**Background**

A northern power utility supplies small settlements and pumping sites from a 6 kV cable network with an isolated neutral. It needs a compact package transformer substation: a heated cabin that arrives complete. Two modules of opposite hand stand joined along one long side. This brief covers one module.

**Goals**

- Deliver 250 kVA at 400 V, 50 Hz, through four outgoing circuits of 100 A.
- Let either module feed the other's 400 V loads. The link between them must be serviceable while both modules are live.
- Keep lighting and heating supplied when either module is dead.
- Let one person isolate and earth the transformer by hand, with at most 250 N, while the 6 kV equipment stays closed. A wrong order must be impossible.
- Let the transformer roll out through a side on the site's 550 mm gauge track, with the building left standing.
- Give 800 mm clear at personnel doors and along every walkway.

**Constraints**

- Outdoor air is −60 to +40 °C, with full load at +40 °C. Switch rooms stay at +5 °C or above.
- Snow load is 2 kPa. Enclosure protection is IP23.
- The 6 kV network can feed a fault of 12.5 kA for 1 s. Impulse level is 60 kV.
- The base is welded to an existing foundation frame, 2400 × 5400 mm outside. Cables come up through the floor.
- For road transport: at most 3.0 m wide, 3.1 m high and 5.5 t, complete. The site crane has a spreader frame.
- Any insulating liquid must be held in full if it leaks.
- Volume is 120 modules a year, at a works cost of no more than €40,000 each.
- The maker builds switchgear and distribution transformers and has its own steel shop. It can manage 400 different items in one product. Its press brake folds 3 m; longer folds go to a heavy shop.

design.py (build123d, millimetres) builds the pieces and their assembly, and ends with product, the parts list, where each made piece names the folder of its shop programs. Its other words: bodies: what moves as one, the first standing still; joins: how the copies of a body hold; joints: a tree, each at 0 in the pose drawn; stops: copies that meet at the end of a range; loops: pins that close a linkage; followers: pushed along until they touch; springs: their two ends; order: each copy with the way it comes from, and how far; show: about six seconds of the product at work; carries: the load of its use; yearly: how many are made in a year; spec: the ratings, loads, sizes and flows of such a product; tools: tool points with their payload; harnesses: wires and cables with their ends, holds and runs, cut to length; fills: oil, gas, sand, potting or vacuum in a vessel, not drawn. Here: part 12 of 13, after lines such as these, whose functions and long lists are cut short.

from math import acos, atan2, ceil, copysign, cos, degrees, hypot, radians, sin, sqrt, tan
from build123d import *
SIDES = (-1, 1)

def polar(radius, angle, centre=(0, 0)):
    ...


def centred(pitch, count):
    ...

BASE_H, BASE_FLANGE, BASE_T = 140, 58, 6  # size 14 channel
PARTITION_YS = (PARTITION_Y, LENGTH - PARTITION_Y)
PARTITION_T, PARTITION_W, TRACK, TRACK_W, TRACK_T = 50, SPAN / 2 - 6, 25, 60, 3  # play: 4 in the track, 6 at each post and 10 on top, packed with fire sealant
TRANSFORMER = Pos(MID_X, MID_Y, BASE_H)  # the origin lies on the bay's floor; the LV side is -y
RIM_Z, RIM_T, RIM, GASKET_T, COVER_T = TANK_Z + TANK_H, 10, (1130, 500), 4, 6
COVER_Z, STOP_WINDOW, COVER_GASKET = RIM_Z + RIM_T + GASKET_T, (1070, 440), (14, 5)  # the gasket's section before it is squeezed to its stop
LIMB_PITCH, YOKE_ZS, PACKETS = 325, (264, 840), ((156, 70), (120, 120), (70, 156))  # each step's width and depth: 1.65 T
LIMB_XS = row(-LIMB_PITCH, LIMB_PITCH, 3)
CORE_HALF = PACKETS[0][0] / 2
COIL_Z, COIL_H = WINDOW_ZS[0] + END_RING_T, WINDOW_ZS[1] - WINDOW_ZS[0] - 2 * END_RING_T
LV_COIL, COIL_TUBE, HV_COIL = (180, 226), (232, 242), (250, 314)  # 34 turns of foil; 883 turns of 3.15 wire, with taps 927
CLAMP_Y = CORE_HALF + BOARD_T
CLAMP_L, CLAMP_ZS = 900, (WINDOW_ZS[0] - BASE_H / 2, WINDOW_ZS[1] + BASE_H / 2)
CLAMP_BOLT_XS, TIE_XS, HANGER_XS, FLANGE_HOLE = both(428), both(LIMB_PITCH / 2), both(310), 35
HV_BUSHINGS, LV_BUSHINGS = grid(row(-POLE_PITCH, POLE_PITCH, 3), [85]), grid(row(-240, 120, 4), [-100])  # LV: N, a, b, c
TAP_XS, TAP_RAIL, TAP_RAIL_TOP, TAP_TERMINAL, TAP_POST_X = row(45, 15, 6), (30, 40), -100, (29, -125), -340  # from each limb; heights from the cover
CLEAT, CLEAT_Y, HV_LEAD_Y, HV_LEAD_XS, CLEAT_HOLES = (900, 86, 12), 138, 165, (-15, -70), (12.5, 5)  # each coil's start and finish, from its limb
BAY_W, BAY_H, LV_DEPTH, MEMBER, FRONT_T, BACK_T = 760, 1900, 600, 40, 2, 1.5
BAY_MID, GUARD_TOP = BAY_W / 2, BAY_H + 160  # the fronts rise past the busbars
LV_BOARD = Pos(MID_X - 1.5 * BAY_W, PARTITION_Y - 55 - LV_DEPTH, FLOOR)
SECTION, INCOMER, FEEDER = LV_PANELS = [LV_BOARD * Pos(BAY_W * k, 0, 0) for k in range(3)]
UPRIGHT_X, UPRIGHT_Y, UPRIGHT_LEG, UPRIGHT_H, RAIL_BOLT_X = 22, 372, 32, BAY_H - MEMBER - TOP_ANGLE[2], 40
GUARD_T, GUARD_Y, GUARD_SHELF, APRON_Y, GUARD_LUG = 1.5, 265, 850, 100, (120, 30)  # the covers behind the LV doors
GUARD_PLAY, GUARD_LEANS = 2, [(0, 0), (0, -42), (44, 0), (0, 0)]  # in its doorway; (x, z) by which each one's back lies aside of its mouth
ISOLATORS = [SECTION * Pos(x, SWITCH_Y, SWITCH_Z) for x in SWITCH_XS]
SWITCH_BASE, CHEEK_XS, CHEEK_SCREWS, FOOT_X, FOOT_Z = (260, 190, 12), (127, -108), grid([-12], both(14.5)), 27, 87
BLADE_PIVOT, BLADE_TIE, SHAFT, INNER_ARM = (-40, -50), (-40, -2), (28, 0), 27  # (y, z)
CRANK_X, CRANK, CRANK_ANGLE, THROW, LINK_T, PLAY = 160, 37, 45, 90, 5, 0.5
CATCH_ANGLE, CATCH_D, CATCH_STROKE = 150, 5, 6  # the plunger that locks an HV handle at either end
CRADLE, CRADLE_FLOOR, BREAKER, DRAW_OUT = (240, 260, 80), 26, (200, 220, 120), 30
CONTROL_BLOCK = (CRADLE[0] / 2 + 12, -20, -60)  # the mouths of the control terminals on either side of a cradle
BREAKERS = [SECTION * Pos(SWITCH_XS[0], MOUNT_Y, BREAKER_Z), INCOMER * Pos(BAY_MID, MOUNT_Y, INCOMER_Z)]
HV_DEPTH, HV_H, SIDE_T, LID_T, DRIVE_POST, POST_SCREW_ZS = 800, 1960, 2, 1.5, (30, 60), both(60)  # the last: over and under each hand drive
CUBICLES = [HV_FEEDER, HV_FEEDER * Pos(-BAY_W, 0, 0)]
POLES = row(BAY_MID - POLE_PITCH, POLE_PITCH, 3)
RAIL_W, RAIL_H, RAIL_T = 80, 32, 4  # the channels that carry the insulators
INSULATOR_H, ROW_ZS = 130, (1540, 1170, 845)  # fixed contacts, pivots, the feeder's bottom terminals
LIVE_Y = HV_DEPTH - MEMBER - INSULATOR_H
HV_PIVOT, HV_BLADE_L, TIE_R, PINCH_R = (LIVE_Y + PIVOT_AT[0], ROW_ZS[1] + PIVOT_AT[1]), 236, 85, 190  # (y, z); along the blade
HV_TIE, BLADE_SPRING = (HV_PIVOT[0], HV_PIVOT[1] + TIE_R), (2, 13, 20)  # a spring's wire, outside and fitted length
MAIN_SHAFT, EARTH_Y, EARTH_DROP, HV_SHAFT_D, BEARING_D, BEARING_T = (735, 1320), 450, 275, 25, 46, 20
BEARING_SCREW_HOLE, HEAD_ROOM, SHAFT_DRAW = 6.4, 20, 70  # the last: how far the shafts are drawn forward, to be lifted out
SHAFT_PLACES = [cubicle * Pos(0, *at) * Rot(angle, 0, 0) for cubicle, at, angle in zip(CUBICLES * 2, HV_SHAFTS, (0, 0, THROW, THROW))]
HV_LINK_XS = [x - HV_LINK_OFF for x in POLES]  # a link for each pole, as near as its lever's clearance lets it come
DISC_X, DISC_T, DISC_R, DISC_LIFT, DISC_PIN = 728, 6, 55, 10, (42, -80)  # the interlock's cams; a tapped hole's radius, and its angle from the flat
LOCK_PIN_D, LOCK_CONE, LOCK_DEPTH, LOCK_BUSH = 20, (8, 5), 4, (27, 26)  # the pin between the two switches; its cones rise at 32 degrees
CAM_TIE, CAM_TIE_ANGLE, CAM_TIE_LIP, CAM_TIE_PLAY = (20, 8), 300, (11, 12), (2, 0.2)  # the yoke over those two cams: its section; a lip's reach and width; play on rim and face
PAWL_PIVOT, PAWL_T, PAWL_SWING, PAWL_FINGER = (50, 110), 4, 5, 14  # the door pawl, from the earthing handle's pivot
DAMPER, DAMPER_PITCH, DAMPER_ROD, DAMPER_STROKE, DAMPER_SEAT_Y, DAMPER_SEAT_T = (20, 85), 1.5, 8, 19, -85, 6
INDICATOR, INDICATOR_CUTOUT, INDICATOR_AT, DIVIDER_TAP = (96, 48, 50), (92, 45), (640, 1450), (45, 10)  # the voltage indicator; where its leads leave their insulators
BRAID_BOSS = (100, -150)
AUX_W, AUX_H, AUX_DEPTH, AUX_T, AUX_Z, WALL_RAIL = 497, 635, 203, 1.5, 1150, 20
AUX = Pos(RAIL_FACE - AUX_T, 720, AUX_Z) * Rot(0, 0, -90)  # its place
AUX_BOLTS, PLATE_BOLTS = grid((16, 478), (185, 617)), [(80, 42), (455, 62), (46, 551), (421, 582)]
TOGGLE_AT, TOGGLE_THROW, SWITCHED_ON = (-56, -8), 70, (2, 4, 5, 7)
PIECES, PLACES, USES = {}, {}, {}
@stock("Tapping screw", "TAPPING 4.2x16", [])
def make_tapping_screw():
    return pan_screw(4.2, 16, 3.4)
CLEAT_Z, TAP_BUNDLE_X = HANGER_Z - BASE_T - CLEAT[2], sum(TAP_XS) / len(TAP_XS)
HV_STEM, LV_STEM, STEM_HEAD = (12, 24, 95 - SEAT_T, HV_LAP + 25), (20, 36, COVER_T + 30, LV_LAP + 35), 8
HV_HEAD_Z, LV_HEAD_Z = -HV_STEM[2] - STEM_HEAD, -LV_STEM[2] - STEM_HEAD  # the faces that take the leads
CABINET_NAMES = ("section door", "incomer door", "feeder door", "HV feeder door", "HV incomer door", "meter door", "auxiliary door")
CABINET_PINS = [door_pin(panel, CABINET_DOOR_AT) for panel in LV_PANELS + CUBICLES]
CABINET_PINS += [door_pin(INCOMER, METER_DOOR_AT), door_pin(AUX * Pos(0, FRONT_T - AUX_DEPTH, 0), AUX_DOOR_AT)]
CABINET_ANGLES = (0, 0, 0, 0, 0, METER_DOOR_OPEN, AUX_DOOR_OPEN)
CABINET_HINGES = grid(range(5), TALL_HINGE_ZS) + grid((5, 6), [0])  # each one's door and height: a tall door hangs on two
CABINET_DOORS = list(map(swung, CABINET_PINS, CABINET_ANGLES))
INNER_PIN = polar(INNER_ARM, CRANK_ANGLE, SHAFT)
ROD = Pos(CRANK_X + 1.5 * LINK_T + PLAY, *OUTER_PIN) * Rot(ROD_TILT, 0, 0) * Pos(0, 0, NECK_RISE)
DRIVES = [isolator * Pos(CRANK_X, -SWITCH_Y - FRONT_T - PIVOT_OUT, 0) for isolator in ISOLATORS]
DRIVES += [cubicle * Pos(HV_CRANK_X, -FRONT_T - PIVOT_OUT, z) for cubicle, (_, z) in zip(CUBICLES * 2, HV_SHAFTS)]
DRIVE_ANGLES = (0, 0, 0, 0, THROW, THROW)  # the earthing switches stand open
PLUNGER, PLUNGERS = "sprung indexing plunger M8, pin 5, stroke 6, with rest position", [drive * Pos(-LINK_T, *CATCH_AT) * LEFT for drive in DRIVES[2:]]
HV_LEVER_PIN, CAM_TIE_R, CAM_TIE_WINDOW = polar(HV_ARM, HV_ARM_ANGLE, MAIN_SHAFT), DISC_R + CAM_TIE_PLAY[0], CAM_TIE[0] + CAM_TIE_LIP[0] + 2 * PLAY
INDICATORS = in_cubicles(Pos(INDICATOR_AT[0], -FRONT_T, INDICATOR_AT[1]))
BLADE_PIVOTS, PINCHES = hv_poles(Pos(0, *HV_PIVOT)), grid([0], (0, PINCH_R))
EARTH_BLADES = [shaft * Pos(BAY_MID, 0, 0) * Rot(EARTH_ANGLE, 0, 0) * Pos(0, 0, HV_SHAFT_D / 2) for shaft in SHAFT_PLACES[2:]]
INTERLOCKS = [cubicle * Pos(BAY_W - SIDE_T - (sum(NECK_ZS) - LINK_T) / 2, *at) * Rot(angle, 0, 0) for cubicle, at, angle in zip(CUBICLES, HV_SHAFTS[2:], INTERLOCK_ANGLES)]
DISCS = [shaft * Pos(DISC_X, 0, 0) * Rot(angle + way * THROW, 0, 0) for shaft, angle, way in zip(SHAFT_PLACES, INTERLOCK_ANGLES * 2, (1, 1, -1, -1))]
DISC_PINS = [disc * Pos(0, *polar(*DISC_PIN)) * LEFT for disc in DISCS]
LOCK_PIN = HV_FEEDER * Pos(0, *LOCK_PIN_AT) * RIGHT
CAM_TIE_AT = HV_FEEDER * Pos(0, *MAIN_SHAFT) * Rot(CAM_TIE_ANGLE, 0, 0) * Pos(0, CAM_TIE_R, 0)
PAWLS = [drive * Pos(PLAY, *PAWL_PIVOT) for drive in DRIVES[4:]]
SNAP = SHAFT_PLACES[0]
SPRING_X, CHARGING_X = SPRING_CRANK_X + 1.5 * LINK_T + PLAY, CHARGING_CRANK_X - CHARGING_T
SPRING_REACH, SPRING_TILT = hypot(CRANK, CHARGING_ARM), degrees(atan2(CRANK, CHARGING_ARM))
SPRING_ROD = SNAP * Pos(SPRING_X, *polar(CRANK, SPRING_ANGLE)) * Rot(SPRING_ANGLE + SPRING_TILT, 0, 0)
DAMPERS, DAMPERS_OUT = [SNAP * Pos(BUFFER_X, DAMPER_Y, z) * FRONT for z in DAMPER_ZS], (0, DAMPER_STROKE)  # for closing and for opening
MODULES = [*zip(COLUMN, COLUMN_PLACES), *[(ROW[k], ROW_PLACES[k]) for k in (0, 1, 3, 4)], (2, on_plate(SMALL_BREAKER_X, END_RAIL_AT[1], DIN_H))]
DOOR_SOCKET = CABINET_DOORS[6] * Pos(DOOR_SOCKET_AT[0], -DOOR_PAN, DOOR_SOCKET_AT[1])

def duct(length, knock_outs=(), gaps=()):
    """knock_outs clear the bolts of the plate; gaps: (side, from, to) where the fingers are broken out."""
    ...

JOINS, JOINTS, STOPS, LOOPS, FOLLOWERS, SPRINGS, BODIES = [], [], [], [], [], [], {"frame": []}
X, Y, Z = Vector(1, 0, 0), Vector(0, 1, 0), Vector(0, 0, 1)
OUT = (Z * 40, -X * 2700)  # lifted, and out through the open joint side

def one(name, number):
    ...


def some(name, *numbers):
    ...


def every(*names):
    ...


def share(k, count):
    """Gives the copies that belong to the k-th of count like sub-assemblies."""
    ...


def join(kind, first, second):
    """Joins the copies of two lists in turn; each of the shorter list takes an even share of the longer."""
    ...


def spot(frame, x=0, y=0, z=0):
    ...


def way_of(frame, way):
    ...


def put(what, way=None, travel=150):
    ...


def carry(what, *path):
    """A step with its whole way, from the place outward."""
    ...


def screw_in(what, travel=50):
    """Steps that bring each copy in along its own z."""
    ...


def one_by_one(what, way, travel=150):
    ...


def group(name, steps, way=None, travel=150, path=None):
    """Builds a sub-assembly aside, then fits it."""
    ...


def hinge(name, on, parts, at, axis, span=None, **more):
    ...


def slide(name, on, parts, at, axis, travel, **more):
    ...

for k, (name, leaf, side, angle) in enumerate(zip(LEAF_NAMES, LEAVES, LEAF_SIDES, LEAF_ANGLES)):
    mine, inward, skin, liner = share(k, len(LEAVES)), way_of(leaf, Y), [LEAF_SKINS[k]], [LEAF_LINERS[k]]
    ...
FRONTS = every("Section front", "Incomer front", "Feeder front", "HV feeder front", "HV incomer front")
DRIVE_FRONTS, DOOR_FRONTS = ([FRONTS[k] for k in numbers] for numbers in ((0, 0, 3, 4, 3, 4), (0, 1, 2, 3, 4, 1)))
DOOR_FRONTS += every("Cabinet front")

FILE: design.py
def hand_drive(k, name, rod, shaft, shaft_at, contacts=None, first=None, slotted=False):
    """The k-th handle, its rod and the shaft that it turns: a parallelogram, held by its contacts' grip or by a plunger.
    Gives the steps that weld its bracket on the front, and those that fit the handle once the front is coated.

    slotted: the shaft's crank has lost motion in the rod, so that each of the two has its whole range only with the other under way."""
    mine, axis, angle = share(k, len(DRIVES)), way_of(DRIVES[k], X), DRIVE_ANGLES[k]
    (handle_screw, crank_screw), grip = mine("Rod screw"), [every("Drive handle", "Earthing handle")[k]]
    held, catch_steps, sprung, slot = {"holds_by": contacts}, [], {}, {}
    if slotted:
        first, slot = {name + " shaft": THROW / 2}, {"type": "slot", "along": list(way_of(DRIVES[k], Y))}
        sprung = {"span": (0, THROW), "after": {name + " catch": CATCH_STROKE, name: THROW / 2}}
    if not contacts:
        plunger = share(k - 2, len(PLUNGERS))("Plunger body", "Plunger pin")
        slide(name + " catch", "frame", plunger[1:], spot(PLUNGERS[k - 2], z=5), -axis, CATCH_STROKE, holds_by=plunger)
        held, catch_steps = {"holds_by": plunger[1:] + grip, "after": {**(first or {}), name + " catch": CATCH_STROKE}}, [put(plunger, -axis, 20)]
    hinge(name, "frame", grip + [handle_screw], spot(DRIVES[k], LINK_T / 2), axis, (-angle, THROW - angle), **held)
    hinge(name + " rod", name, rod, spot(PLACES["Rod screw"][2 * k], z=-3), axis)
    hinge(name + " shaft", "frame", shaft + [crank_screw], shaft_at, axis, **sprung)
    LOOPS.append({"between": [name + " rod", name + " shaft"], "at": spot(PLACES["Rod screw"][2 * k + 1], z=-3), "axis": list(axis), **slot})
    STOPS.extend({"joint": name, "at": end, "between": grip + mine("Stop pin")} for end in (-angle, THROW - angle))
    return [put(mine("Drive bracket"), way_of(DRIVES[k], -Y)), put(mine("Stop pin"), axis, 20)], [*one_by_one(grip + mine("Drive pivot"), axis, 20), *catch_steps]


def front_steps(name, k, *drives):
    """The k-th front is welded up and coated by itself, gets its handles, and is screwed on."""
    welded, fitted = ([step for steps in stage for step in steps] for stage in zip(*drives))
    unit = [*group(name + " front weldment", [put([FRONTS[k]]), *welded]), *fitted]
    return [*group(name + " front", unit, way_of((LV_PANELS + CUBICLES)[k], -Y), 200), *screw_in(share(k, len(FRONTS))("Front screw"))]


def cabinet_door(k, fittings=(), welded=(), fitted=(), first=None):
    """The k-th cabinet door. A tall one is welded to its hinges, coated, given its lock and riveted to the front; a short one is welded to its front and coated with it.

    welded, fitted: more steps before and after coating. Gives the steps that hang it, and those that are left to fit it out."""
    mine, name, angle, out = share(k, len(CABINET_DOORS)), CABINET_NAMES[k], CABINET_ANGLES[k], way_of(CABINET_DOORS[k], -Y)
    leaf, front, pin = [every("Panel door", "Cubicle door", "Meter door", "Auxiliary door")[k]], [DOOR_FRONTS[k]], CABINET_PINS[k]
    fixed, swinging = ([copy for copy, (door, _) in zip(every(half), CABINET_HINGES) if door == k] for half in ("Short hinge", "Short hinge leaf"))
    join("weld", swinging, leaf)
    join("snap", mine("Lock case"), leaf)
    hinge(name, "frame", leaf + swinging + mine("Lock case") + list(fittings), spot(pin, z=dict(CABINET_HINGES)[k]), Z,
          (-angle, 95 - angle), holds_by="hand", after={name + " lock": 90, **(first or {})})
    hinge(name + " lock", name, mine("Lock knob", "Lock cam"), spot(PLACES["Lock case"][k]), out, (0, 90), holds_by=mine("Lock case", "Lock knob"))
    welded = [put(leaf), *[put(list(halves), way_of(CABINET_DOORS[k], X), 30) for halves in zip(fixed, swinging)], *welded]
    fitted = [*fitted, put(mine("Lock case", "Lock knob"), out, 40), put(mine("Lock cam"), -out, 20)]
    if k >= len(FRONTS):
        join("weld", fixed, front)
        return group(name + " leaf", welded, way_of(pin, -Y), 200), fitted
    rivets = share(k, len(FRONTS))("Hinge rivet")
    join("stake", rivets, fixed)
    join("stake", rivets, front)
    return group(name + " leaf", welded + fitted, path=[way_of(pin, X) * 45, way_of(pin, -Y) * 200]), screw_in(rivets)


def floor_bolt_steps(name, out):
    """Each comes in by its panel's doorway. out: the way that the fronts face."""
    def inward(place):
        return X if (place.position.X - LV_BOARD.position.X) % BAY_W < BAY_MID else -X
    return [carry([bolt for bolt, place in zip(every(name), PLACES[name]) if inward(place) == way], Z * 200, way * 150, out * 900) for way in (X, -X)]


# ---- LV switchboard
def isolator_steps(k, name):
    """Lists the k-th isolator's joints. Gives the steps for the unit, for its rod and for its hand drive."""
    mine, at = share(k, 2), ISOLATORS[k]
    join("weld", mine("Inner lever"), mine("Isolator shaft"))
    join("glue", mine("Blade", "Tie sleeve", "Tie cap"), mine("Tie bar"))
    blades = mine("Blade", "Disc spring", "Blade bolt", "Blade nut", "Tie bar", "Tie sleeve", "Tie cap", "Contact spring", "Spring keeper")
    rod = mine("Gooseneck", "Adjusting rod", "Rod nut", "Caged nut", "Rod eye")
    handle = hand_drive(k, name, rod, mine("Isolator shaft", "Inner lever", "Link screw", "Isolator crank", "Crank screw"), spot(at, CHEEK_XS[0] + 1.5, *SHAFT),
                        contacts=[mine("Blade")[0], mine("Pivot contact")[0]])
    hinge(name + " link", name + " shaft", mine("Push link"), spot(at, 0, *INNER_PIN), X)
    hinge(name + " blades", "frame", blades, spot(at, 0, *BLADE_PIVOT), X)
    LOOPS.append({"between": [name + " link", name + " blades"], "at": spot(at, 0, *BLADE_TIE), "axis": list(X)})
    steps = [put(mine("Isolator shaft")), put(mine("Inner lever"), -X), put(mine("Push link"), X, 20), *screw_in(mine("Link screw"), 20),
             put(mine("Crank cheek"), X), put(mine("Isolator cheek"), -X), put(mine("Isolator crank", "Isolator foot"), X), *screw_in(mine("Crank screw", "Foot screw")),
             carry(mine("Isolator base"), -Y * 14, Vector(0, -80, -20)), *screw_in(mine("Cheek screw"))]
    for n in range(3 * k, 3 * k + 3):
        pole = share(n, 6)
        for spring in pole("Contact spring"):
            join("snap", [spring], pole("Blade"))
        steps += group(f"pole {n + 1}", [put(pole("Terminal pad")[:1]), put(pole("Pivot contact"), -Y), put(pole("Blade"), -Y), *screw_in(pole("Disc spring")),
                                         *screw_in(pole("Blade bolt")), *screw_in(pole("Blade nut"))], -Y)
        steps += group(f"knife {n + 1}", [put(pole("Terminal pad")[1:]), put(pole("Knife contact"), -Y)], Z)
        join("solder", pole("Pivot contact", "Knife contact"), pole("Terminal pad"))  # silver solder
    steps += [*screw_in(mine("Contact screw"), 90),
              put(mine("Tie sleeve"), -Y), put(mine("Tie bar"), X, 220), *screw_in(mine("Tie cap"), 20)]
    for n in range(3 * k, 3 * k + 3):
        pole = share(n, 6)
        rings = [{**put([spring], Z * side, 60), "turn": {"at": spot(PLACES["Contact spring"][2 * n]), "axis": [0, 0, 1], "angle": 180}}
                 for spring, side in zip(pole("Contact spring"), (1, -1))]
        steps += group(f"spring set {n + 1}", [put(pole("Spring keeper")), *rings], Z, 50)
    rod_steps = [put(mine("Adjusting rod"))]
    for end, lock_nut, caged_nut, way, title in zip(mine("Gooseneck", "Rod eye"), mine("Rod nut"), mine("Caged nut"), (way_of(ROD, Y), way_of(ROD, -Y)), (" neck", " eye")):
        rod_steps += [put([lock_nut], way), *group(name + title, [put([end]), put([caged_nut], X)], way)]
    return ([*group(name + " unit", steps, path=[-Y * 150, -Z * 300, -Y * 400]), *screw_in(mine("Foot bolt"), 30),
             *[carry(mine("Foot nut")[n::2], -Y * 19, Z * side * 40) for n, side in enumerate(SIDES)]],
            [*group(name + " linkage", rod_steps, -Y, 500), *screw_in(some("Rod screw", 2 * k + 2), 12)], handle)


BOARD_FRAME_STEPS = []
for k, name in enumerate(("section", "incomer", "feeder")):
    mine = share(k, 3)
    posts, angles = mine("Panel post"), mine("Top angle")
    uprights = every("Incomer upright") if k == 1 else every("Upright")[k // 2::2]
    crossbars = some("Panel crossbar", 2 * k + 1, 2 * k + 2)
    for ends, crossbar in zip((posts[:2], posts[2:]), crossbars):
        for member in (angles, mine("Panel side bar"), [crossbar]):
            join("weld", member, ends)
    strips = every("Slotted strip")[2 * k:2 * k + 2]
    join("weld", strips, angles[:len(strips)])
    join("weld", uprights, angles)
    join("weld", uprights, mine("Panel side bar"))
    frame = group(name + " frame", [put(posts[:1]), put(crossbars[:1], X), put(posts[1:2], X), put(mine("Panel side bar"), Y), put(posts[2:], Y),
                                    put(crossbars[1:], Y), put(uprights, Z), put(angles, Z), *[put([strip], X * side) for strip, side in zip(strips, SIDES)]], X)
    BOARD_FRAME_STEPS += frame if k else [frame[0], put(["@section frame"])]
join("weld", some("Panel post", 2, 4, 6, 8), some("Panel post", 5, 7, 9, 11))
for side in (some("Upright", 1, 2), some("Upright", 3, 4)):
    join("weld", "Welded rail", side)
    join("weld", "LV cable rail", side[1:])
join("weld", "Drive crossbar", some("Panel post", 1, 2))
join("weld", "PEN stud", some("Panel post", 7, 11, 12))
for k, name in enumerate(("section breaker", "incomer breaker")):
    slide(name, "frame", some("Main breaker", k + 1), spot(BREAKERS[k], y=-50), -Y, DRAW_OUT, holds_by=share(k, 2)("Breaker cradle", "Main breaker"))
join("crimp", "Lead sleeve", "Earth lead")  # shrunk on
join("snap", "Panel meter", "Meter door")
join("clamp", "Current transformer", "Incomer tail")
for bar in every("Feeder bar"):
    join("clamp", every("Feeder breaker", "Fuse unit"), [bar])
RISERS = [every(f"Section riser {phase}", f"Incomer riser {phase}", f"Dropper {phase}") for phase in "ABC"]
SLEEVE_NAMES = ("Yellow sleeve", "Green sleeve", "Red sleeve")
for bus, sleeve, bars in zip(every("Busbar"), SLEEVE_NAMES, RISERS):
    join("weld", [bus], bars[2:])
    join("crimp", sleeve, bars[:2])  # shrunk on
SWITCH_STEPS, LINKAGE_STEPS, ISOLATOR_DRIVES = zip(*map(isolator_steps, range(2), ("section isolator", "twin isolator")))
METER_DOOR_STEPS = cabinet_door(5, every("Panel meter") + ["Earth stud-3", one("Earth nut", 3)], screw_in(["Earth stud-3"]),
                                [*screw_in(some("Earth nut", 3)), put("Panel meter", way_of(CABINET_DOORS[5], -Y))])
GUARDS = every("Section guard", "Incomer guard", "Feeder guard", "Incomer lower guard")


def guard_steps(k):
    aside, rise = GUARD_LEANS[k]
    return [carry([GUARDS[k]], Vector(-aside, -GUARD_Y, -rise) * 1.1, -Y * 60), *screw_in(share(k, len(GUARDS))("Guard screw"))]


BOARD_FRAME_STEPS += [put("PEN stud", -Y, 40), put("Drive crossbar", -Y), carry(every("Welded rail", "LV cable rail"), Y * 60, -X * 2700)]
BOARD_STEPS = [
    *group("LV frame weldment", BOARD_FRAME_STEPS),  # it is coated now
    *screw_in("Upright screw", 14), carry(every("Switch rail", "Breaker rail"), Y * 60, -X * 2700), *screw_in("Rail bolt", 20), *sum(SWITCH_STEPS, []),
    *[put(share(k, 2)("Breaker cradle", "Main breaker"), -Y, 500) for k in range(2)], *group("feeder bars", [put(["Bar support-1"]), put("Feeder bar", X), put(["Bar support-2"], X)], -Y, 500),
    *screw_in("Breaker screw", 130), carry(every("Feeder breaker", "Fuse unit"), Z * 12.5, -Y * 500),
    *screw_in("Lead bolt", 22), *[step for k in range(3) for step in group(f"lead {k + 1}", [
        put(share(k, 3)("Earth lead")), {"put": share(k, 3)("Lead sleeve"), "in_place": "threaded"}], X, 30)], *screw_in("Lead nut", 20),
    put("Standoff", Z), carry(every("Standoff bolt")[:3], -Z * 20, X * 45), carry(every("Standoff bolt")[3:], -Z * 20, -X * 45),
    put([bar for bars in RISERS for bar in bars[:2]], -Y, 80), {"put": every(*SLEEVE_NAMES), "in_place": "threaded"},
    put("Section link", -Y, 500), *one_by_one(every("Section loop C", "Section loop B", "Section loop A"), -Y, 500),
    put("Incomer tail", -Y, 900), put("Current transformer", Y, 400),
    *screw_in("Terminal bolt", 60), *screw_in("Terminal nut"),
    *[step for phase, bus, bars in zip("ABC", every("Busbar"), RISERS) for step in group(f"bus {phase}", [put([bus]), put(bars[2:], -Z)], Z, 1100)],
    *screw_in(every("Busbar bolt", "Flag bolt", "Tang bolt", "Dropper bolt")),
    *[put(share(k, 3)("Flag nut"), -Z, 22) for k in range(3)],
    carry("PEN bar", -Y * 50, -X * 2700), *screw_in("PEN nut", 45), put("Neutral tail", -Y, 40), *screw_in(some("Lap bolt", 5)), *screw_in(some("Lap nut", 5), 20),
    *sum(LINKAGE_STEPS, []), *front_steps("section", 0, *ISOLATOR_DRIVES), *screw_in("Drive screw"), *screw_in(some("Rod screw", 1, 3), 12),
    carry("Section hatch", -Y * 20, Z * 300), *screw_in("Hatch screw"), *front_steps("incomer", 1, (METER_DOOR_STEPS[0], [])),
    put("Feeder front", -Y), *screw_in(share(2, len(FRONTS))("Front screw")), put("Meter grommet", -Y), put("Energy meter", -Y), *screw_in("Meter screw"),
    *guard_steps(1), *METER_DOOR_STEPS[1], put("Panel back", Y, 250), *screw_in("Back screw")]
join("glue", "Bar seal", "LV pass plate")
LV_STEPS = [*group("LV switchboard", BOARD_STEPS, path=[-Y * 220, *OUT]), *floor_bolt_steps("LV floor bolt", -Y), *guard_steps(0), *guard_steps(3), *guard_steps(2),
            *[step for k in range(3) for steps in cabinet_door(k) for step in steps], carry("Closing sheet", -Y * 10, X * 200), *screw_in("Closing screw"), put("Bar seal", Y)]
LINK_STEPS = [put("Transformer bar", Z),
              *screw_in(every("Lap bolt")[:4] + every("LV bar nut")), *screw_in(every("Lap nut")[:4])]


# ---- HV cubicles; they face +y, and their right is -x
CAMS = [some("Interlock cam", *numbers) for numbers in ((1, 5), (2,), (3, 6), (4,))]  # on each shaft
SIDE_SHEETS = ["Cubicle side-1", "Cubicle end-1", "Cubicle end-2", "Cubicle side-2"]


def charger_steps():
    """Threads the charging lever on the feeder's shaft, and shuts it in with the spring's crank."""
    join("weld", every("Charging lever", "Charging crank"), "Charging hub")
    join("weld", "Spring anchor", "Charging lever")
    join("weld", every("Spring crank", "Buffer lever"), ["Switch shaft-1"])
    weldment = [put("Charging hub"), put("Charging lever", -X), put("Charging crank", -X), put("Spring anchor", X)]
    return [*group("charging lever unit", weldment, X), put("Spring crank", X), put("Buffer lever", -X)]


def jaw_steps(k):
    """Bolts the k-th earthing switch's jaws on its blade."""
    mine, out, aside = share(k, 2), way_of(EARTH_BLADES[k], -Z), way_of(EARTH_BLADES[k], Y)
    return [put(mine("Earthing jaw"), aside, 60), carry(mine("Jaw bolt"), out * 27, aside * 60), *screw_in(mine("Jaw nut"), 20)]


def shaft_steps(k, switch, earth):
    """Builds the k-th cubicle's two shafts, hangs the interlock bars between them, lowers all that into the cubicle and screws its bearings on."""
    mine, along, steps = share(k, 2), way_of(INTERLOCKS[k], Y), []
    bars = every("Incomer interlock bar") if k else every("Feeder interlock bar", "Bus interlock bar")
    for n, title, levers, inner, last in ((k, switch, mine("HV lever"), [] if k else charger_steps(), []), (k + 2, earth, mine("Earthing blade"), [], jaw_steps(k))):
        (shaft, crank, *bearings), cams = share(n, 4)("Switch shaft", "Rod crank", "Shaft bearing"), CAMS[n]
        join("weld", [crank, *cams, *levers], [shaft])
        steps += group(title + " shaft unit", [put([shaft]), *one_by_one(levers[::-1], X, 700), put([crank], X), *inner, *map(put, [[cam] for cam in cams], (-X, X)),
                                               *last, put(bearings[:1], X), put(bearings[1:], -X)], -along if steps else None)
    for name, bar, cam in zip((switch + " interlock", "bus interlock"), bars, cams):
        slide(name, "frame", [bar], spot(PLACES[bar[:-2]][0], -LINK_T / 2), along, DISC_LIFT)
        FOLLOWERS.append({"joint": name, "between": [bar, cam] + every("Bus interlock bar")[:k], "toward": -1})
    screws = [screw for n in (k, k + 2) for screw in share(n, 4)("Bearing screw")]
    return [*group(switch + " shafts", [*steps[:2], put(bars, -along), *steps[2:]], path=[Y * SHAFT_DRAW, Z * HV_H]), *screw_in(screws)]


def blade_steps(k, switch):
    """Builds the k-th cubicle's blades on their tie bar, swings them into the contacts, and fits their pivots."""
    mine, steps = share(k, 2), []
    for n, way in ((1, X), (0, X), (2, -X)):
        pole = share(3 * k + n, 6)
        sprung = [put(pole("HV sprung blade"), way, 300)]
        fast = group(f"{switch} blade {n + 1}", [put(pole("HV blade")), put(some("Blade spacer" if k else "Arcing knife", n + 1), -X)], way, 300)
        link = [put(pole("HV push link"), way, 300)]
        steps += sprung + fast + link if way == X else link + fast + sprung
    springs, screws = mine("Blade spring"), mine("HV blade screw")
    steps = [put(mine("HV tie bar")), *steps, *screw_in(springs[1::2]), *screw_in(screws[1::2])]
    aside, fit = group(switch + " blade set", steps, Y, 800)
    return [aside, {**fit, "turn": {"at": spot(BLADE_PIVOTS[3 * k]), "axis": list(-X), "angle": 40}},
            *screw_in(springs[::2]), *screw_in(screws[::2]), *screw_in(mine("HV link screw"))]

def load_switch_steps():
    """The feeder's spring, dampers, contacts, arc chutes and fuse clips."""
    rod, shaft, along = "opening spring rod", "HV feeder switch shaft", way_of(SPRING_ROD, Z)
    BODIES[shaft] += every("Spring crank", "Spring pivot", "Buffer lever")
    hinge("charging lever", shaft, every("Charging hub", "Charging lever", "Charging crank", "Spring anchor") + some("Charging screw", 2), spot(SNAP, CHARGING_X), -X)
    hinge("charging link", "HV feeder switch rod", every("Charging link") + some("Charging screw", 1), spot(PLACES["Charging screw"][0], z=-3), -X)
    hinge(rod, shaft, every("Spring rod"), spot(SPRING_ROD), -X)
    LOOPS.append({"between": ["charging link", "charging lever"], "at": spot(PLACES["Charging screw"][1], z=-3), "axis": list(-X)})
    LOOPS.append({"type": "slot", "between": [rod, "charging lever"], "at": spot(SPRING_ROD, z=SPRING_REACH), "axis": list(-X), "along": list(along)})
    SPRINGS.append({"copy": "Opening spring-1", "from": [rod, spot(PLACES["Opening spring"][0])], "to": ["charging lever", spot(SPRING_ROD, z=SPRING_REACH)]})
    steps = [*group("spring unit", [put("Spring rod"), put("Opening spring", along, 320)], path=[-along * 100, Z * 45, Y * 330, -X * 70, Y * 600]), carry("Spring pivot", -X * 60, Y * 900),
             carry("Damper bracket", Y * 300, X * 100, Y * 600), *screw_in("Damper bolt", 900)]
    for k, (name, out) in enumerate(zip(("closing damper", "opening damper"), DAMPERS_OUT)):
        body, plunger = share(k, 2)("Damper body", "Damper rod")
        hinge(name, "frame", [plunger], spot(DAMPERS[k], z=DAMPER_STROKE / 2), Y, (out - DAMPER_STROKE, out), type="slide")
        FOLLOWERS.append({"joint": name, "between": [plunger, "Buffer lever-1"], "toward": -1})
        STOPS.append({"joint": shaft, "at": k * THROW, "between": ["Buffer lever-1", body]})
        steps.append(put([body, plunger], Y, 800))
    for n in range(3):
        pole = share(n, 3)
        steps += group(f"chute {n + 1}", [put(some("HV fixed contact", n + 1)), *one_by_one(pole("Arcing contact", "Arc chute"), Y), *screw_in(pole("Chute screw"))], Y)
    return steps + [put(every("HV pivot contact", "HV terminal"), Y, 60), put("Fuse clip", Y)]


def thrown(*switches):
    """Main switches opened and earthing switches shut, in this order."""
    moves = {}
    for switch in switches:
        moves.update({switch + " catch": CATCH_STROKE, switch: -THROW if "earthing" in switch else THROW})
        if switch == MAIN_SWITCHES[0]:
            moves[switch + " shaft"] = THROW
    return moves


MAIN_SWITCHES = ("HV feeder switch", "HV incomer switch")


def cubicle_steps(k, name):
    mine, at, front = share(k, 2), CUBICLES[k], [FRONTS[3 + k]]
    sides, switch, earth = SIDE_SHEETS[2 * k:2 * k + 2], name + " switch", name + " earthing switch"
    main_shaft, earth_shaft = (share(n, 4)("Switch shaft", "Rod crank") + CAMS[n] for n in (k, k + 2))
    rails, bolts, pad_bolts = (every(piece)[3 * k * each:(3 + 2 * k) * each] for piece, each in (("Insulator rail", 1), ("Insulator bolt", 3), ("Pad bolt", 3)))
    insulators = every("Post insulator")[6 * k:6 + 3 * k] + mine("Divider insulator")
    rods = [[every("Load switch rod", "Main rod", "Earthing rod")[n], *share(n, 4)("HV rod eye", "Rod lap bolt", "Rod lap nut")] for n in (k, k + 2)]
    rod_steps = [step for title, (rod, eye, *bolting) in zip((switch, earth), rods)
                 for step in group(title + " rod unit", [put([rod]), put([eye], X), *screw_in(bolting)], path=[-X * 12, Y * 900])]
    members, feet = rails + mine("Cubicle crossbar") + every("HV cable rail")[:k], mine("Cubicle side bar")
    for side, foot in zip(sides, feet):
        join("weld", members + [foot], [side])
    join("weld", mine("Drive post"), mine("Cubicle crossbar")[:2])
    body = [put(sides[:1]), put(members + feet[:1] + ([] if k else every("Lock bush")), -X), put(mine("Drive post"), Y), put(sides[1:], -X), put(feet[1:], Z, 100),
            *screw_in(some("Earth boss", 4 + k))]
    join("weld", mine("HV riser A", "HV riser B", "HV riser C"), "HV busbar")
    join("glue", mine("HV blade"), mine("HV tie bar"))
    join("snap", mine("Voltage indicator"), front)
    drives = [hand_drive(2 + k, switch, rods[0], main_shaft + mine("HV lever", "HV link screw"), spot(SHAFT_PLACES[k], BEARING_T / 2), first=thrown(*MAIN_SWITCHES[:k]), slotted=not k),
              hand_drive(4 + k, earth, rods[1], earth_shaft + mine("Earthing blade", "Earthing jaw", "Jaw bolt", "Jaw nut", "Braid bolt"), spot(SHAFT_PLACES[2 + k], BEARING_T / 2),
                         first=thrown(*MAIN_SWITCHES))]
    link_steps = [carry("Charging link", -X * 10, -Z * 20, Y * 900), carry(some("Charging screw", 2), -X * 15, Y * 900)]
    hinge(name + " door pawl", "frame", mine("Door pawl"), spot(PAWLS[k], PAWL_T / 2), X, (0, PAWL_SWING))
    FOLLOWERS.append({"joint": name + " door pawl", "between": mine("Door pawl", "Door tab"), "toward": 1})
    handle_screws, crank_screws = ([carry([share(n, len(DRIVES))("Rod screw")[end]], -X * 40, Y * 80, Z * 1700) for n in (2 + k, 4 + k)] for end in range(2))
    blades = mine("HV blade", "HV sprung blade", "Blade spring", "HV blade screw", "HV tie bar") + every("Blade spacer" if k else "Arcing knife")
    hinge(switch + " link", switch + " shaft", mine("HV push link"), spot(at, HV_LINK_XS[1] + LINK_T / 2, *HV_LEVER_PIN), -X)
    hinge(switch + " blades", "frame", blades, spot(at, BAY_MID, *HV_PIVOT), -X)
    LOOPS.append({"between": [switch + " link", switch + " blades"], "at": spot(at, HV_LINK_XS[1] + LINK_T / 2, *HV_TIE), "axis": list(-X)})
    return [
        *group(name + " weldment", body),  # it is coated now
        *shaft_steps(k, switch, earth), *screw_in(some("Earth screw", 4 + k) + mine("Braid bolt")), put(insulators, Y, 800), *screw_in(bolts),
        *([put(every("HV cable contact") + mine("HV fixed contact"), Y, 60)] if k else load_switch_steps()), *screw_in(pad_bolts, 90), *blade_steps(k, switch),
        put(mine("HV riser A", "HV riser B", "HV riser C"), Z, 500), *screw_in(every("HV lap bolt")[3 * k:3 * k + 3]), *screw_in(every("HV lap nut")[3 * k:3 * k + 3], 15),
        *(rod_steps if k else [*link_steps, *rod_steps, carry(some("Charging screw", 1), -X * 40, Y * 900)]), *crank_screws, put(mine("Door pawl"), Y, 300), *screw_in(mine("Pawl screw")),
        *front_steps(name, 3 + k, *drives), *screw_in(mine("Post screw")), *handle_screws, put(mine("Voltage indicator"), Y)]


def cubicle_door(k, name):
    """It opens only once both switches are open and its earthing switch is shut."""
    pane = share(k, 2)("Sight pane")
    return sum(cabinet_door(3 + k, pane + some("Door tab", k + 1), [put(some("Door tab", k + 1), Y)], [put(pane, -Y)], thrown(*MAIN_SWITCHES, name + " earthing switch")), [])


join("solder", every("Arcing knife", "Blade spacer"), "HV blade")  # silver solder
join("weld", "Door tab", "Cubicle door")
join("weld", "Lock bush", ["Cubicle side-1"])
slide("lock pin", "frame", every("Lock pin"), spot(LOCK_PIN), -X, LOCK_DEPTH + 2 * PLAY)
FOLLOWERS.append({"joint": "lock pin", "between": every("Lock pin") + CAMS[1] + CAMS[0][1:], "pushed": True})
join("glue", "Bushing cap", "Wall bushing")
join("weld", some("Earth boss", 4, 5), SIDE_SHEETS[1::2])
join("snap", "Fuse clip", "HV fuse")
join("glue", "Sight pane", "Cubicle door")
HV_STEPS = [
    *group("HV switchgear", [
        {"group": "HV feeder", "steps": cubicle_steps(0, "HV feeder")}, put(["@HV feeder"]),
        carry("HV tail", -Z * 30, -Y * 300), *screw_in(every("HV lap bolt")[6:9], 30), carry(every("HV lap nut")[6:9], -Y * 18, -Z * 60, -Y * 300), put("HV fuse", Y, 700),
        put("Lock pin", X), *group("HV incomer", cubicle_steps(1, "HV incomer"), X, 700),
        carry("Common bolt", -X * 60, -Y * 900), carry("Common nut", X * 60, -Y * 900),
        carry("Cam tie", way_of(CAM_TIE_AT, Y) * (CAM_TIE_LIP[0] + PLAY), X * 95, -Y * 200), carry("Cam tie screw", -X * 70, -Y * 200),
        *group("HV bus", [put("HV busbar"), put(every("Post insulator")[9:], Z), *screw_in(every("Pad bolt")[15:])], Z, 300),
        put("Cubicle lid", Z), *screw_in("Lid screw"), put(["Insulator rail-6"], Z), *screw_in(every("Insulator bolt")[15:])], path=[Y * 330, *OUT]),
    *floor_bolt_steps("HV floor bolt", Y), *cubicle_door(0, "HV feeder"), *cubicle_door(1, "HV incomer"),
    put("Wall gasket", -Y, 400), put("Wall bushing", -Y, 400), *screw_in("Wall bushing bolt"), put("Bushing cap", -Y)]
LINK_STEPS += [put("HV transformer bar", Z), *screw_in(every("HV lap bolt")[9:] + every("HV bar nut")), *screw_in(every("HV lap nut")[9:])]
# ---- auxiliary cabinet and room services; the cabinet faces -x
for post in ("Short corner post-1", "Short post-1"):
    join("weld", "Wall rail", [post])
join("weld", "Heater rail", ["Tall post-2", "Passage post-3"])
join("weld", "Long tray", every("Truss tie", "Passage post"))
join("weld", "Link box", "Long tray")
join("weld", "Cross tray", every("Eave beam", "Passage lintel"))
join("weld", every("Switch conduit", "Heater conduit"), some("Passage post", 1, 4, 3))
join("weld", "Earth stud", every("Cabinet shell", "Auxiliary door", "Meter door"))
join("glue", "Door contact", every("Gate lintel") * 2 + ["Door rail-2"])
join("glue", "Wall trunking", ["Corner panel-1", "Lamp panel-1"])
join("glue", "Wall sleeve", "Lamp panel")
join("snap", every("Meter grommet", "Door socket"), every("Feeder front", "Auxiliary door"))
join("weld", "Earth strip", "Bay floor")
join("weld", every("Cabinet front", "Plate spacer"), "Cabinet shell")
join("glue", "Cabinet gasket", "Auxiliary door")
join("snap", "Cabinet grommet", "Cabinet front")
join("snap", every("Long duct lid", "Short duct lid"), every("Long duct", "Middle duct", "Short duct"))
join("snap", every("Four pole breaker", "Link holder") + every("Two pole breaker")[:-1], "Long DIN rail")
join("snap", "End stop", every("Long DIN rail", "End DIN rail"))
join("snap", every("Three pole breaker", "One pole breaker", "Phase relay"), ["Short DIN rail-1"])
join("snap", "Contactor", "Contactor DIN rail")
join("snap", every("Two pole breaker")[-1:] + every("Terminal strip"), "End DIN rail")
CLIP_ON = [pair for size in ("One", "Two", "Three", "Four") for pair in zip(every(f"{size} pole breaker"), every(f"{size} pole toggle"))]
for pair, k in zip(CLIP_ON, sorted(range(len(MODULES)), key=lambda k: MODULES[k][0])):
    place, on = MODULES[k][1], TOGGLE_THROW * (k in SWITCHED_ON)
    hinge(f"auxiliary breaker {k + 1}", "frame", [pair[1]], spot(place, 0, *TOGGLE_AT), way_of(place, -X), (-on, TOGGLE_THROW - on), holds_by=list(pair))
join("snap", "Link bar", "Link holder")
PLATE_STEPS = [
    put("Mounting plate"), put(every("Long duct", "Middle duct"), -X), put(every("Short duct", "Long DIN rail", "Short DIN rail", "Contactor DIN rail", "End DIN rail"), -X),
    put(every("Lighting core", "Lighting coil"), -X), *screw_in("Plate screw"),
    *[put(list(pair), -X) for pair in CLIP_ON], put(every("Phase relay", "Terminal strip", "Contactor", "Link holder", "End stop"), -X), put("Link bar", -X)]
AUX_DOOR_STEPS = cabinet_door(6, ["Door socket-1", "Cabinet gasket-1", "Earth stud-2", one("Earth nut", 2)], screw_in(["Earth stud-2"]),
                              [*screw_in(some("Earth nut", 2)), put("Door socket", way_of(DOOR_SOCKET, -Y))])
CABINET_STEPS = [put("Cabinet shell"), *screw_in(["Earth stud-1"]), put("Plate spacer", -X, 300), put("Cabinet front", -X, 300), *AUX_DOOR_STEPS[0]]
AUX_STEPS = [
    put("Wall trunking", X), carry("Earth strip", Z * 100, X * 2500), *screw_in("Strip bolt"),
    *group("auxiliary cabinet", [*group("cabinet weldment", CABINET_STEPS),  # it is coated now
                                 carry(some("Earth nut", 1), Y * 100, Z * 100, -X * 300), put("Cabinet grommet", Z, 30)], path=[-X * 300, Y * 100, -X * 2400]),
    *[carry([bolt], -X * 50, way_of(AUX, Vector(AUX_W / 2 - x, 0, AUX_H / 2 - z)), -X * 200) for bolt, (x, z) in zip(every("Cabinet bolt"), AUX_BOLTS)],
    put(["Heater-1"], -X, 2700), *screw_in(every("Cabinet bolt")[4:6]), *group("auxiliary plate", PLATE_STEPS, -X, 2700), *screw_in("Plate bolt"),
    *AUX_DOOR_STEPS[1], carry("Cabinet gasket", way_of(DOOR_SOCKET, Y) * 60, OUT[1])]
SERVICE_STEPS = [
    put("Heater rail", -X), carry(["Heater-2"], X * 50, Z * 500, -X * 400), *screw_in(every("Cabinet bolt")[6:]),
    carry("Link box", X * 150, Z * 400), *[carry(name, X * 50, Vector(0, 130, -80), -X * 400) for name in ("Switch conduit", "Heater conduit", "Room switch", "Switch screw")],
    carry("Cross tray", Y * 400, -Z * 100, -X * 2700), carry(some("Door contact", 1, 2), -Z * 50, X * 400), carry(["Door contact-3"], -Z * 50, Y * 400),
    *[carry(name, -X * 800, -Y * 1200) for name in ("Long duct lid", "Short duct lid")]]

# ======================================================================== wiring
HARNESSES = []
WIRE_D = {1: 2.57, 1.5: 2.99, 2.5: 3.66, 6: 4.78, 10: 6.11, 25: 8.74}  # by mm2
CABLE_D = {"2x0.5": 5, "2x1.5": 6.9, "3x1.5": 7.1, "3x2.5": 8.5, "5x2.5": 10.6, "4x10": 16.6}
END_LENGTHS = {"ferrule": 5, "screw": 2, "solder": 1, "weld": 1, "ring": 11, "strip": 0, "open": 0, "lead": 0}
WIRE_BEND, CABLE_BEND = 2.8, 3.95  # centre-line radii, in diameters
LINES, CORE_COLOURS = ("L1", "L2", "L3"), {"N": "blue", "PE": "green-yellow", "PEN": "green-yellow"}


def point(frame, x=0, y=0, z=0):
    return (frame * Pos(x, y, z)).position


def plain(value):
    return [round(v, 2) + 0 for v in value] if isinstance(value, Vector) else value


def colour_of(net):
    return CORE_COLOURS.get(net.split()[-1], "white")


def bent_length(corners, radius):
    legs = [b - a for a, b in zip(corners, corners[1:]) if (b - a).length > 0.01]
    turns = [radians(a.get_angle(b)) for a, b in zip(legs, legs[1:])]
    return round(sum(leg.length for leg in legs) - radius * sum(2 * tan(turn / 2) - turn for turn in turns))


def led_round(corners, radius):
    """Points at each bend's ends and middle, and 100 apart between the bends."""
    marks = corners[:1]
    for a, corner, b in zip(corners, corners[1:], corners[2:]):
        turn = radians((corner - a).get_angle(b - corner))
        reach = min(max(radius * tan(turn / 2), 8), 0.45 * (corner - a).length, 0.45 * (b - corner).length)
        before, after = (corner + (end - corner).normalized() * reach for end in (a, b))
        marks += [before, corner + ((before + after) / 2 - corner) / (1 + cos(turn / 2)), after]
    steps = [(a, b, ceil((b - a).length / 100)) for a, b in zip(marks, marks[1:] + corners[-1:])]
    return [a + (b - a) * (k / count) for a, b, count in steps for k in range(count)][1:]


class Harness:
    """Wires and cables that are laid after one step of the order. first: the step at which their ends on the auxiliary plate are connected, on the bench."""

    def __init__(self, name, after, first=None):
        self.first = first
        self.ends, self.holds, self.runs, self.wires, self.cables, self.tips = {}, {}, [], [], [], {}
        HARNESSES.append({"name": name, "after": after, "ends": self.ends, "holds": self.holds, "runs": self.runs, "wires": self.wires, "cables": self.cables})

    def end(self, name, on, by, at, out, **more):
        self.tips[name] = at + out.normalized() * END_LENGTHS[by.split()[0]]
        self.ends[name] = {key: plain(value) for key, value in {"on": on, "by": by, "at": at, "along" if by == "strip" else "out": out, **more}.items() if value is not None}
        return name

    def hold(self, name, at, along, **by):
        self.tips[name], self.holds[name] = at, {"at": plain(at), "along": plain(along), **by}
        return name

    def clip(self, name, on, at, along, **more):
        """A self-adhesive tie mount."""
        return self.hold(name, at, along, by="glue", on=on, **more)

    def loose(self, *via, **more):
        self.runs.append({"via": [plain(item) for item in via], **more})

    def lay(self, radius, start, *via, **more):
        """Runs that are led round their points, each cut to the length of that way."""
        items, corners = [start], []
        for item in via:
            if isinstance(item, str):
                way = [self.tips[items[-1]], *corners, self.tips[item]]
                items += [bent_length(way, radius), *(corners if "dressed" in more else led_round(way, radius)), item]
            corners = [] if isinstance(item, str) else corners + [item]
        self.loose(*items, **more)

    def core(self, net, a, b, size, amps, kind=""):
        self.wires.append([net, *[end if "." in end else end + ".1" for end in (a, b)], f"{size} mm2 {kind or colour_of(net)}", amps])

    def wire(self, net, size, amps, *via, kind="", duct=None):
        self.core(net, via[0], via[-1], size, amps, kind)
        self.lay_in(duct, WIRE_BEND * WIRE_D[size], *via[:-1], via[-1].partition(".")[0])

    def cable(self, kind, nets, amps, a, b, first_pin=1):
        cores = [[net, str(first_pin + k), str(1 + k), colour_of(net), amps * ("PE" not in net)] for k, net in enumerate(nets)]
        self.cables.append({"kind": kind + " black cable", "d": CABLE_D[kind], "from": a, "to": b, "cores": cores})

    def lay_in(self, duct, *way, **more):
        self.lay(*way, dressed=True, **({"in": duct} if duct else {}), **more)


# ---- transformer: each coil's six taps, the delta of the three coils, and the one earth of the core
def wire_transformer():
    leads, radius, cleat_z, stem_z = Harness("Transformer leads", one("Stem bolt", 4)), HV_COIL[1] / 2, CLEAT_Z + CLEAT[2] / 2, COVER_Z + COVER_T + HV_HEAD_Z + STEM_HEAD / 2

    def at(x, y, z):
        return point(TRANSFORMER, x, y, z)

    def on_coil(k, u, z):
        return at(LIMB_XS[k] + u, sqrt(radius ** 2 - u ** 2), z)

    def rise(name, k, u, z, **more):
        """From a lead's root on the coil up into the cleat."""
        root, knee = on_coil(k, u, z), at(LIMB_XS[k] + u, HV_LEAD_Y, z + 60)
        return [leads.end(name, f"HV winding-{k + 1}", "weld", root, (knee - root).normalized(), **more), knee,
                leads.hold(name + " cleat", at(LIMB_XS[k] + u, HV_LEAD_Y, cleat_z), Z, by="Lead cleat-1")]

    for k, phase in enumerate("ABC"):
        x, z = LIMB_XS[k] + TAP_BUNDLE_X, COVER_Z + COVER_T + TAP_TERMINAL[1]
        way = rise(f"taps {phase}", k, TAP_BUNDLE_X, COIL_Z + COIL_H / 2, pins={n: plain(on_coil(k, TAP_BUNDLE_X + u, COIL_Z + COIL_H / 2)) for n, u in zip("123456", centred(8, 6))})
        changer = leads.end(f"changer {phase}", "Tap changer-1", "screw", at(x, TAP_TERMINAL[0], z), Y, row=X, pitch=TAP_XS[1] - TAP_XS[0])
        leads.lay(WIRE_BEND * CLEAT_HOLES[0], *way, at(x, HV_LEAD_Y, z), changer, dressed=True)
        for n in range(1, 7):
            leads.core(f"tap {phase}{n}", f"{way[0]}.{n}", f"{changer}.{n}", 4, 13.9 * (n in (3, 4)), "brown")
    # Each lead: its coil, start or finish, its stem, the (y, z) at which it crosses, and the side from which it comes to the stem.
    for k, finish, stem_k, (y, z), angle in ((0, 0, 0, (140, stem_z), 150), (2, 1, 0, (165, 1045), 60), (1, 0, 1, (HV_LEAD_Y, stem_z), 100),
                                             (0, 1, 1, (135, 1020), 155), (2, 0, 2, (130, stem_z), 35), (1, 1, 2, (140, 1020), 130)):
        u, head = HV_LEAD_XS[finish], HV_BUSHINGS[stem_k]
        name, near = f"{('start', 'finish')[finish]} {'ABC'[k]}", polar((y - head[1]) / sin(radians(angle)), angle, head)
        stem_end = leads.end(name + " stem", f"HV stem-{stem_k + 1}", "solder", at(*polar(HV_STEM[1] / 2, angle, head), stem_z), Vector(*polar(1, angle)))
        start = LIMB_XS[k] + u
        past = max(start, HANGER_XS[0] + 10)  # a lead steps inward only beyond the hanger, and keeps 25 from it
        over = [at(past, HV_LEAD_Y, z)] * (past > start) + [at(past + copysign(HV_LEAD_Y - y, near[0] - start), y, z)] * (y < HV_LEAD_Y)
        over += [at(*near, z)] * (abs(near[0] - past) > 20 + HV_LEAD_Y - y) + [at(*near, stem_z)] * (z > stem_z)
        leads.wire(f"HV {'ABC'[stem_k]}", 6, 13.9, *rise(name, k, u, COIL_Z + COIL_H - 30), at(start, HV_LEAD_Y, z), *over, stem_end, kind="brown")
    z, high, clear = CLAMP_ZS[1], CLAMP_ZS[1] + 40, -CLAMP_L / 2 - 20
    leads.wire("PE", 6, 0, leads.end("core", "Yoke-2", "weld", at(-LIMB_PITCH - CORE_HALF, 0, high), -X), at(clear, 0, high), at(clear, -CLAMP_Y - BASE_T - 3, z),
               leads.end("clamp", "Clamp bolt-3", "ring M12", at(CLAMP_BOLT_XS[0], -CLAMP_Y - BASE_T, z), -X, row=-Y))


# ---- earth leads: the tank and the wall bushings' plate to the frame, and a flexible lead from each earthing switch's shaft
def wire_earths():
    leads, boss, strip = Harness("Tank earth", one("Chock bolt", 2)), point(PLACES["Earth screw"][0]), point(PLACES["Strip bolt"][0])
    leads.wire("PE", 25, 0, leads.end("tank", one("Earth screw", 1), "ring M12", boss, -Z, row=-X), Vector(boss.X - 5, boss.Y, strip.Z + 90), strip + Vector(5, 0, 90),
               leads.end("strip", one("Strip bolt", 1), "ring M8", strip, Z, row=X))
    leads, bolt, boss = Harness("Pass plate earth", one("Plate earth bolt", 1)), point(PLACES["Plate earth bolt"][0]), point(PLACES["Earth screw"][5])
    clip = leads.clip("clip", "HV partition panel-2", Vector(bolt.X, PARTITION_YS[1] - PARTITION_T / 2 - 7, (bolt.Z + boss.Z) / 2), Z)
    leads.wire("PE", 25, 0, leads.end("plate", one("Plate earth bolt", 1), "ring M8", bolt, -Z, row=-Y), clip, Vector(bolt.X, boss.Y, boss.Z + 5),
               leads.end("floor", one("Earth screw", 6), "ring M12", boss, X, row=Z))
    for k, name in enumerate(("Feeder", "Incomer")):
        braid = Harness(name + " earthing braid", one("Braid bolt", k + 1))
        ends = (braid.end("shaft", one("Braid bolt", k + 1), "ring M8", point(DISC_PINS[2 + k]), (point(DISC_PINS[2 + k]) - point(DISCS[2 + k])).normalized(), row=X),
                braid.end("side", one("Earth screw", k + 4), "ring M12", point(PLACES["Earth screw"][3 + k]), way_of(CUBICLES[k], -Vector(0, *BRAID_BOSS).normalized()), row=X))
        braid.core("PE", *ends, 25, 0, "flex green-yellow")
        braid.loose(ends[0], 190, ends[1])


# ---- voltage indicators: a coaxial lead from each divider, whose screen is the earthed return, clipped under the rail and along the cubicle's side
def wire_indicators():
    for k, (name, at, z) in enumerate(zip(("Feeder", "Incomer"), CUBICLES, ROW_ZS[:0:-1])):
        leads, rail, side = Harness(name + " voltage indicator", one("Voltage indicator", k + 1)), one("Insulator rail", 3 + 2 * k), SIDE_SHEETS[2 * k + 1]
        under, wall, level, rise = (LIVE_Y + INSULATOR_H + RAIL_H / 2, z - RAIL_W / 2 - 3.5), BAY_W - SIDE_T - 3.5, z - 80, 85
        display = leads.end("indicator", one("Voltage indicator", k + 1), "screw", point(INDICATORS[k], y=INDICATOR[2]), -Y, row=Z, pitch=5)
        clips = [leads.clip(f"rail clip {n + 1}", rail, point(at, x + 110, *under), -X) for n, x in enumerate(POLES)]
        for n, (line, x) in enumerate(zip(LINES, POLES)):
            tap = point(PLACES["Divider insulator"][3 * k + n], 0, -DIVIDER_TAP[0], DIVIDER_TAP[1])
            leads.end(line, one("Divider insulator", 3 * k + n + 1), "lead", tap, -Z)
            leads.cables.append({"kind": "coax", "d": 2.8, "from": line, "to": display, "amps": 0.001})
            leads.lay(20, line, tap - Z * 35, point(at, x + 45, under[0], level), point(at, x + 80, *under), clips[n])
        leads.lay(25, *clips, point(at, wall, *under), point(at, wall, LIVE_Y + 80, level),
                  *[leads.clip(f"side clip {y}", side, point(at, wall, y, level), Y) for y in (660, 460, 220)], point(at, wall, rise, level),
                  *[leads.clip(f"rise clip {n}", side, point(at, wall, rise, height), Z) for n, height in enumerate(((level + INDICATOR_AT[1]) / 2 - 60, INDICATOR_AT[1] - 70))],
                  point(at, wall, rise, INDICATOR_AT[1]), point(at, INDICATOR_AT[0], rise, INDICATOR_AT[1]), display)


# ---- interlock: with both incomers shut, their contacts in series trip the section breaker; the twin's is connected on site
def control_end(harness, name, k, side):
    reach, y, z = CONTROL_BLOCK
    return harness.end(name, f"Breaker cradle-{k + 1}", "screw", point(BREAKERS[k], side * reach, y, z), X * side, row=Z, pitch=6)


def wire_interlock():
    link, d = Harness("Breaker interlock", "Fuse unit-2"), CABLE_D["2x1.5"]
    incomer, section = control_end(link, "incomer", 1, -1), control_end(link, "section", 0, 1)
    ties = [link.hold(f"tie {z}", point(INCOMER, RAIL_BOLT_X, UPRIGHT_Y - d / 2, z), Z, tie="Incomer upright-1") for z in (1270, 1130)]
    top, foot = (Vector(link.tips[ties[0]].X, link.tips[end].Y, link.tips[end].Z) for end in (incomer, section))
    link.cable("2x1.5", ["incomer shut", "trip N"], 1, incomer, section)
    link.lay(2 * CABLE_BEND * d, incomer, top, *ties, foot, section)
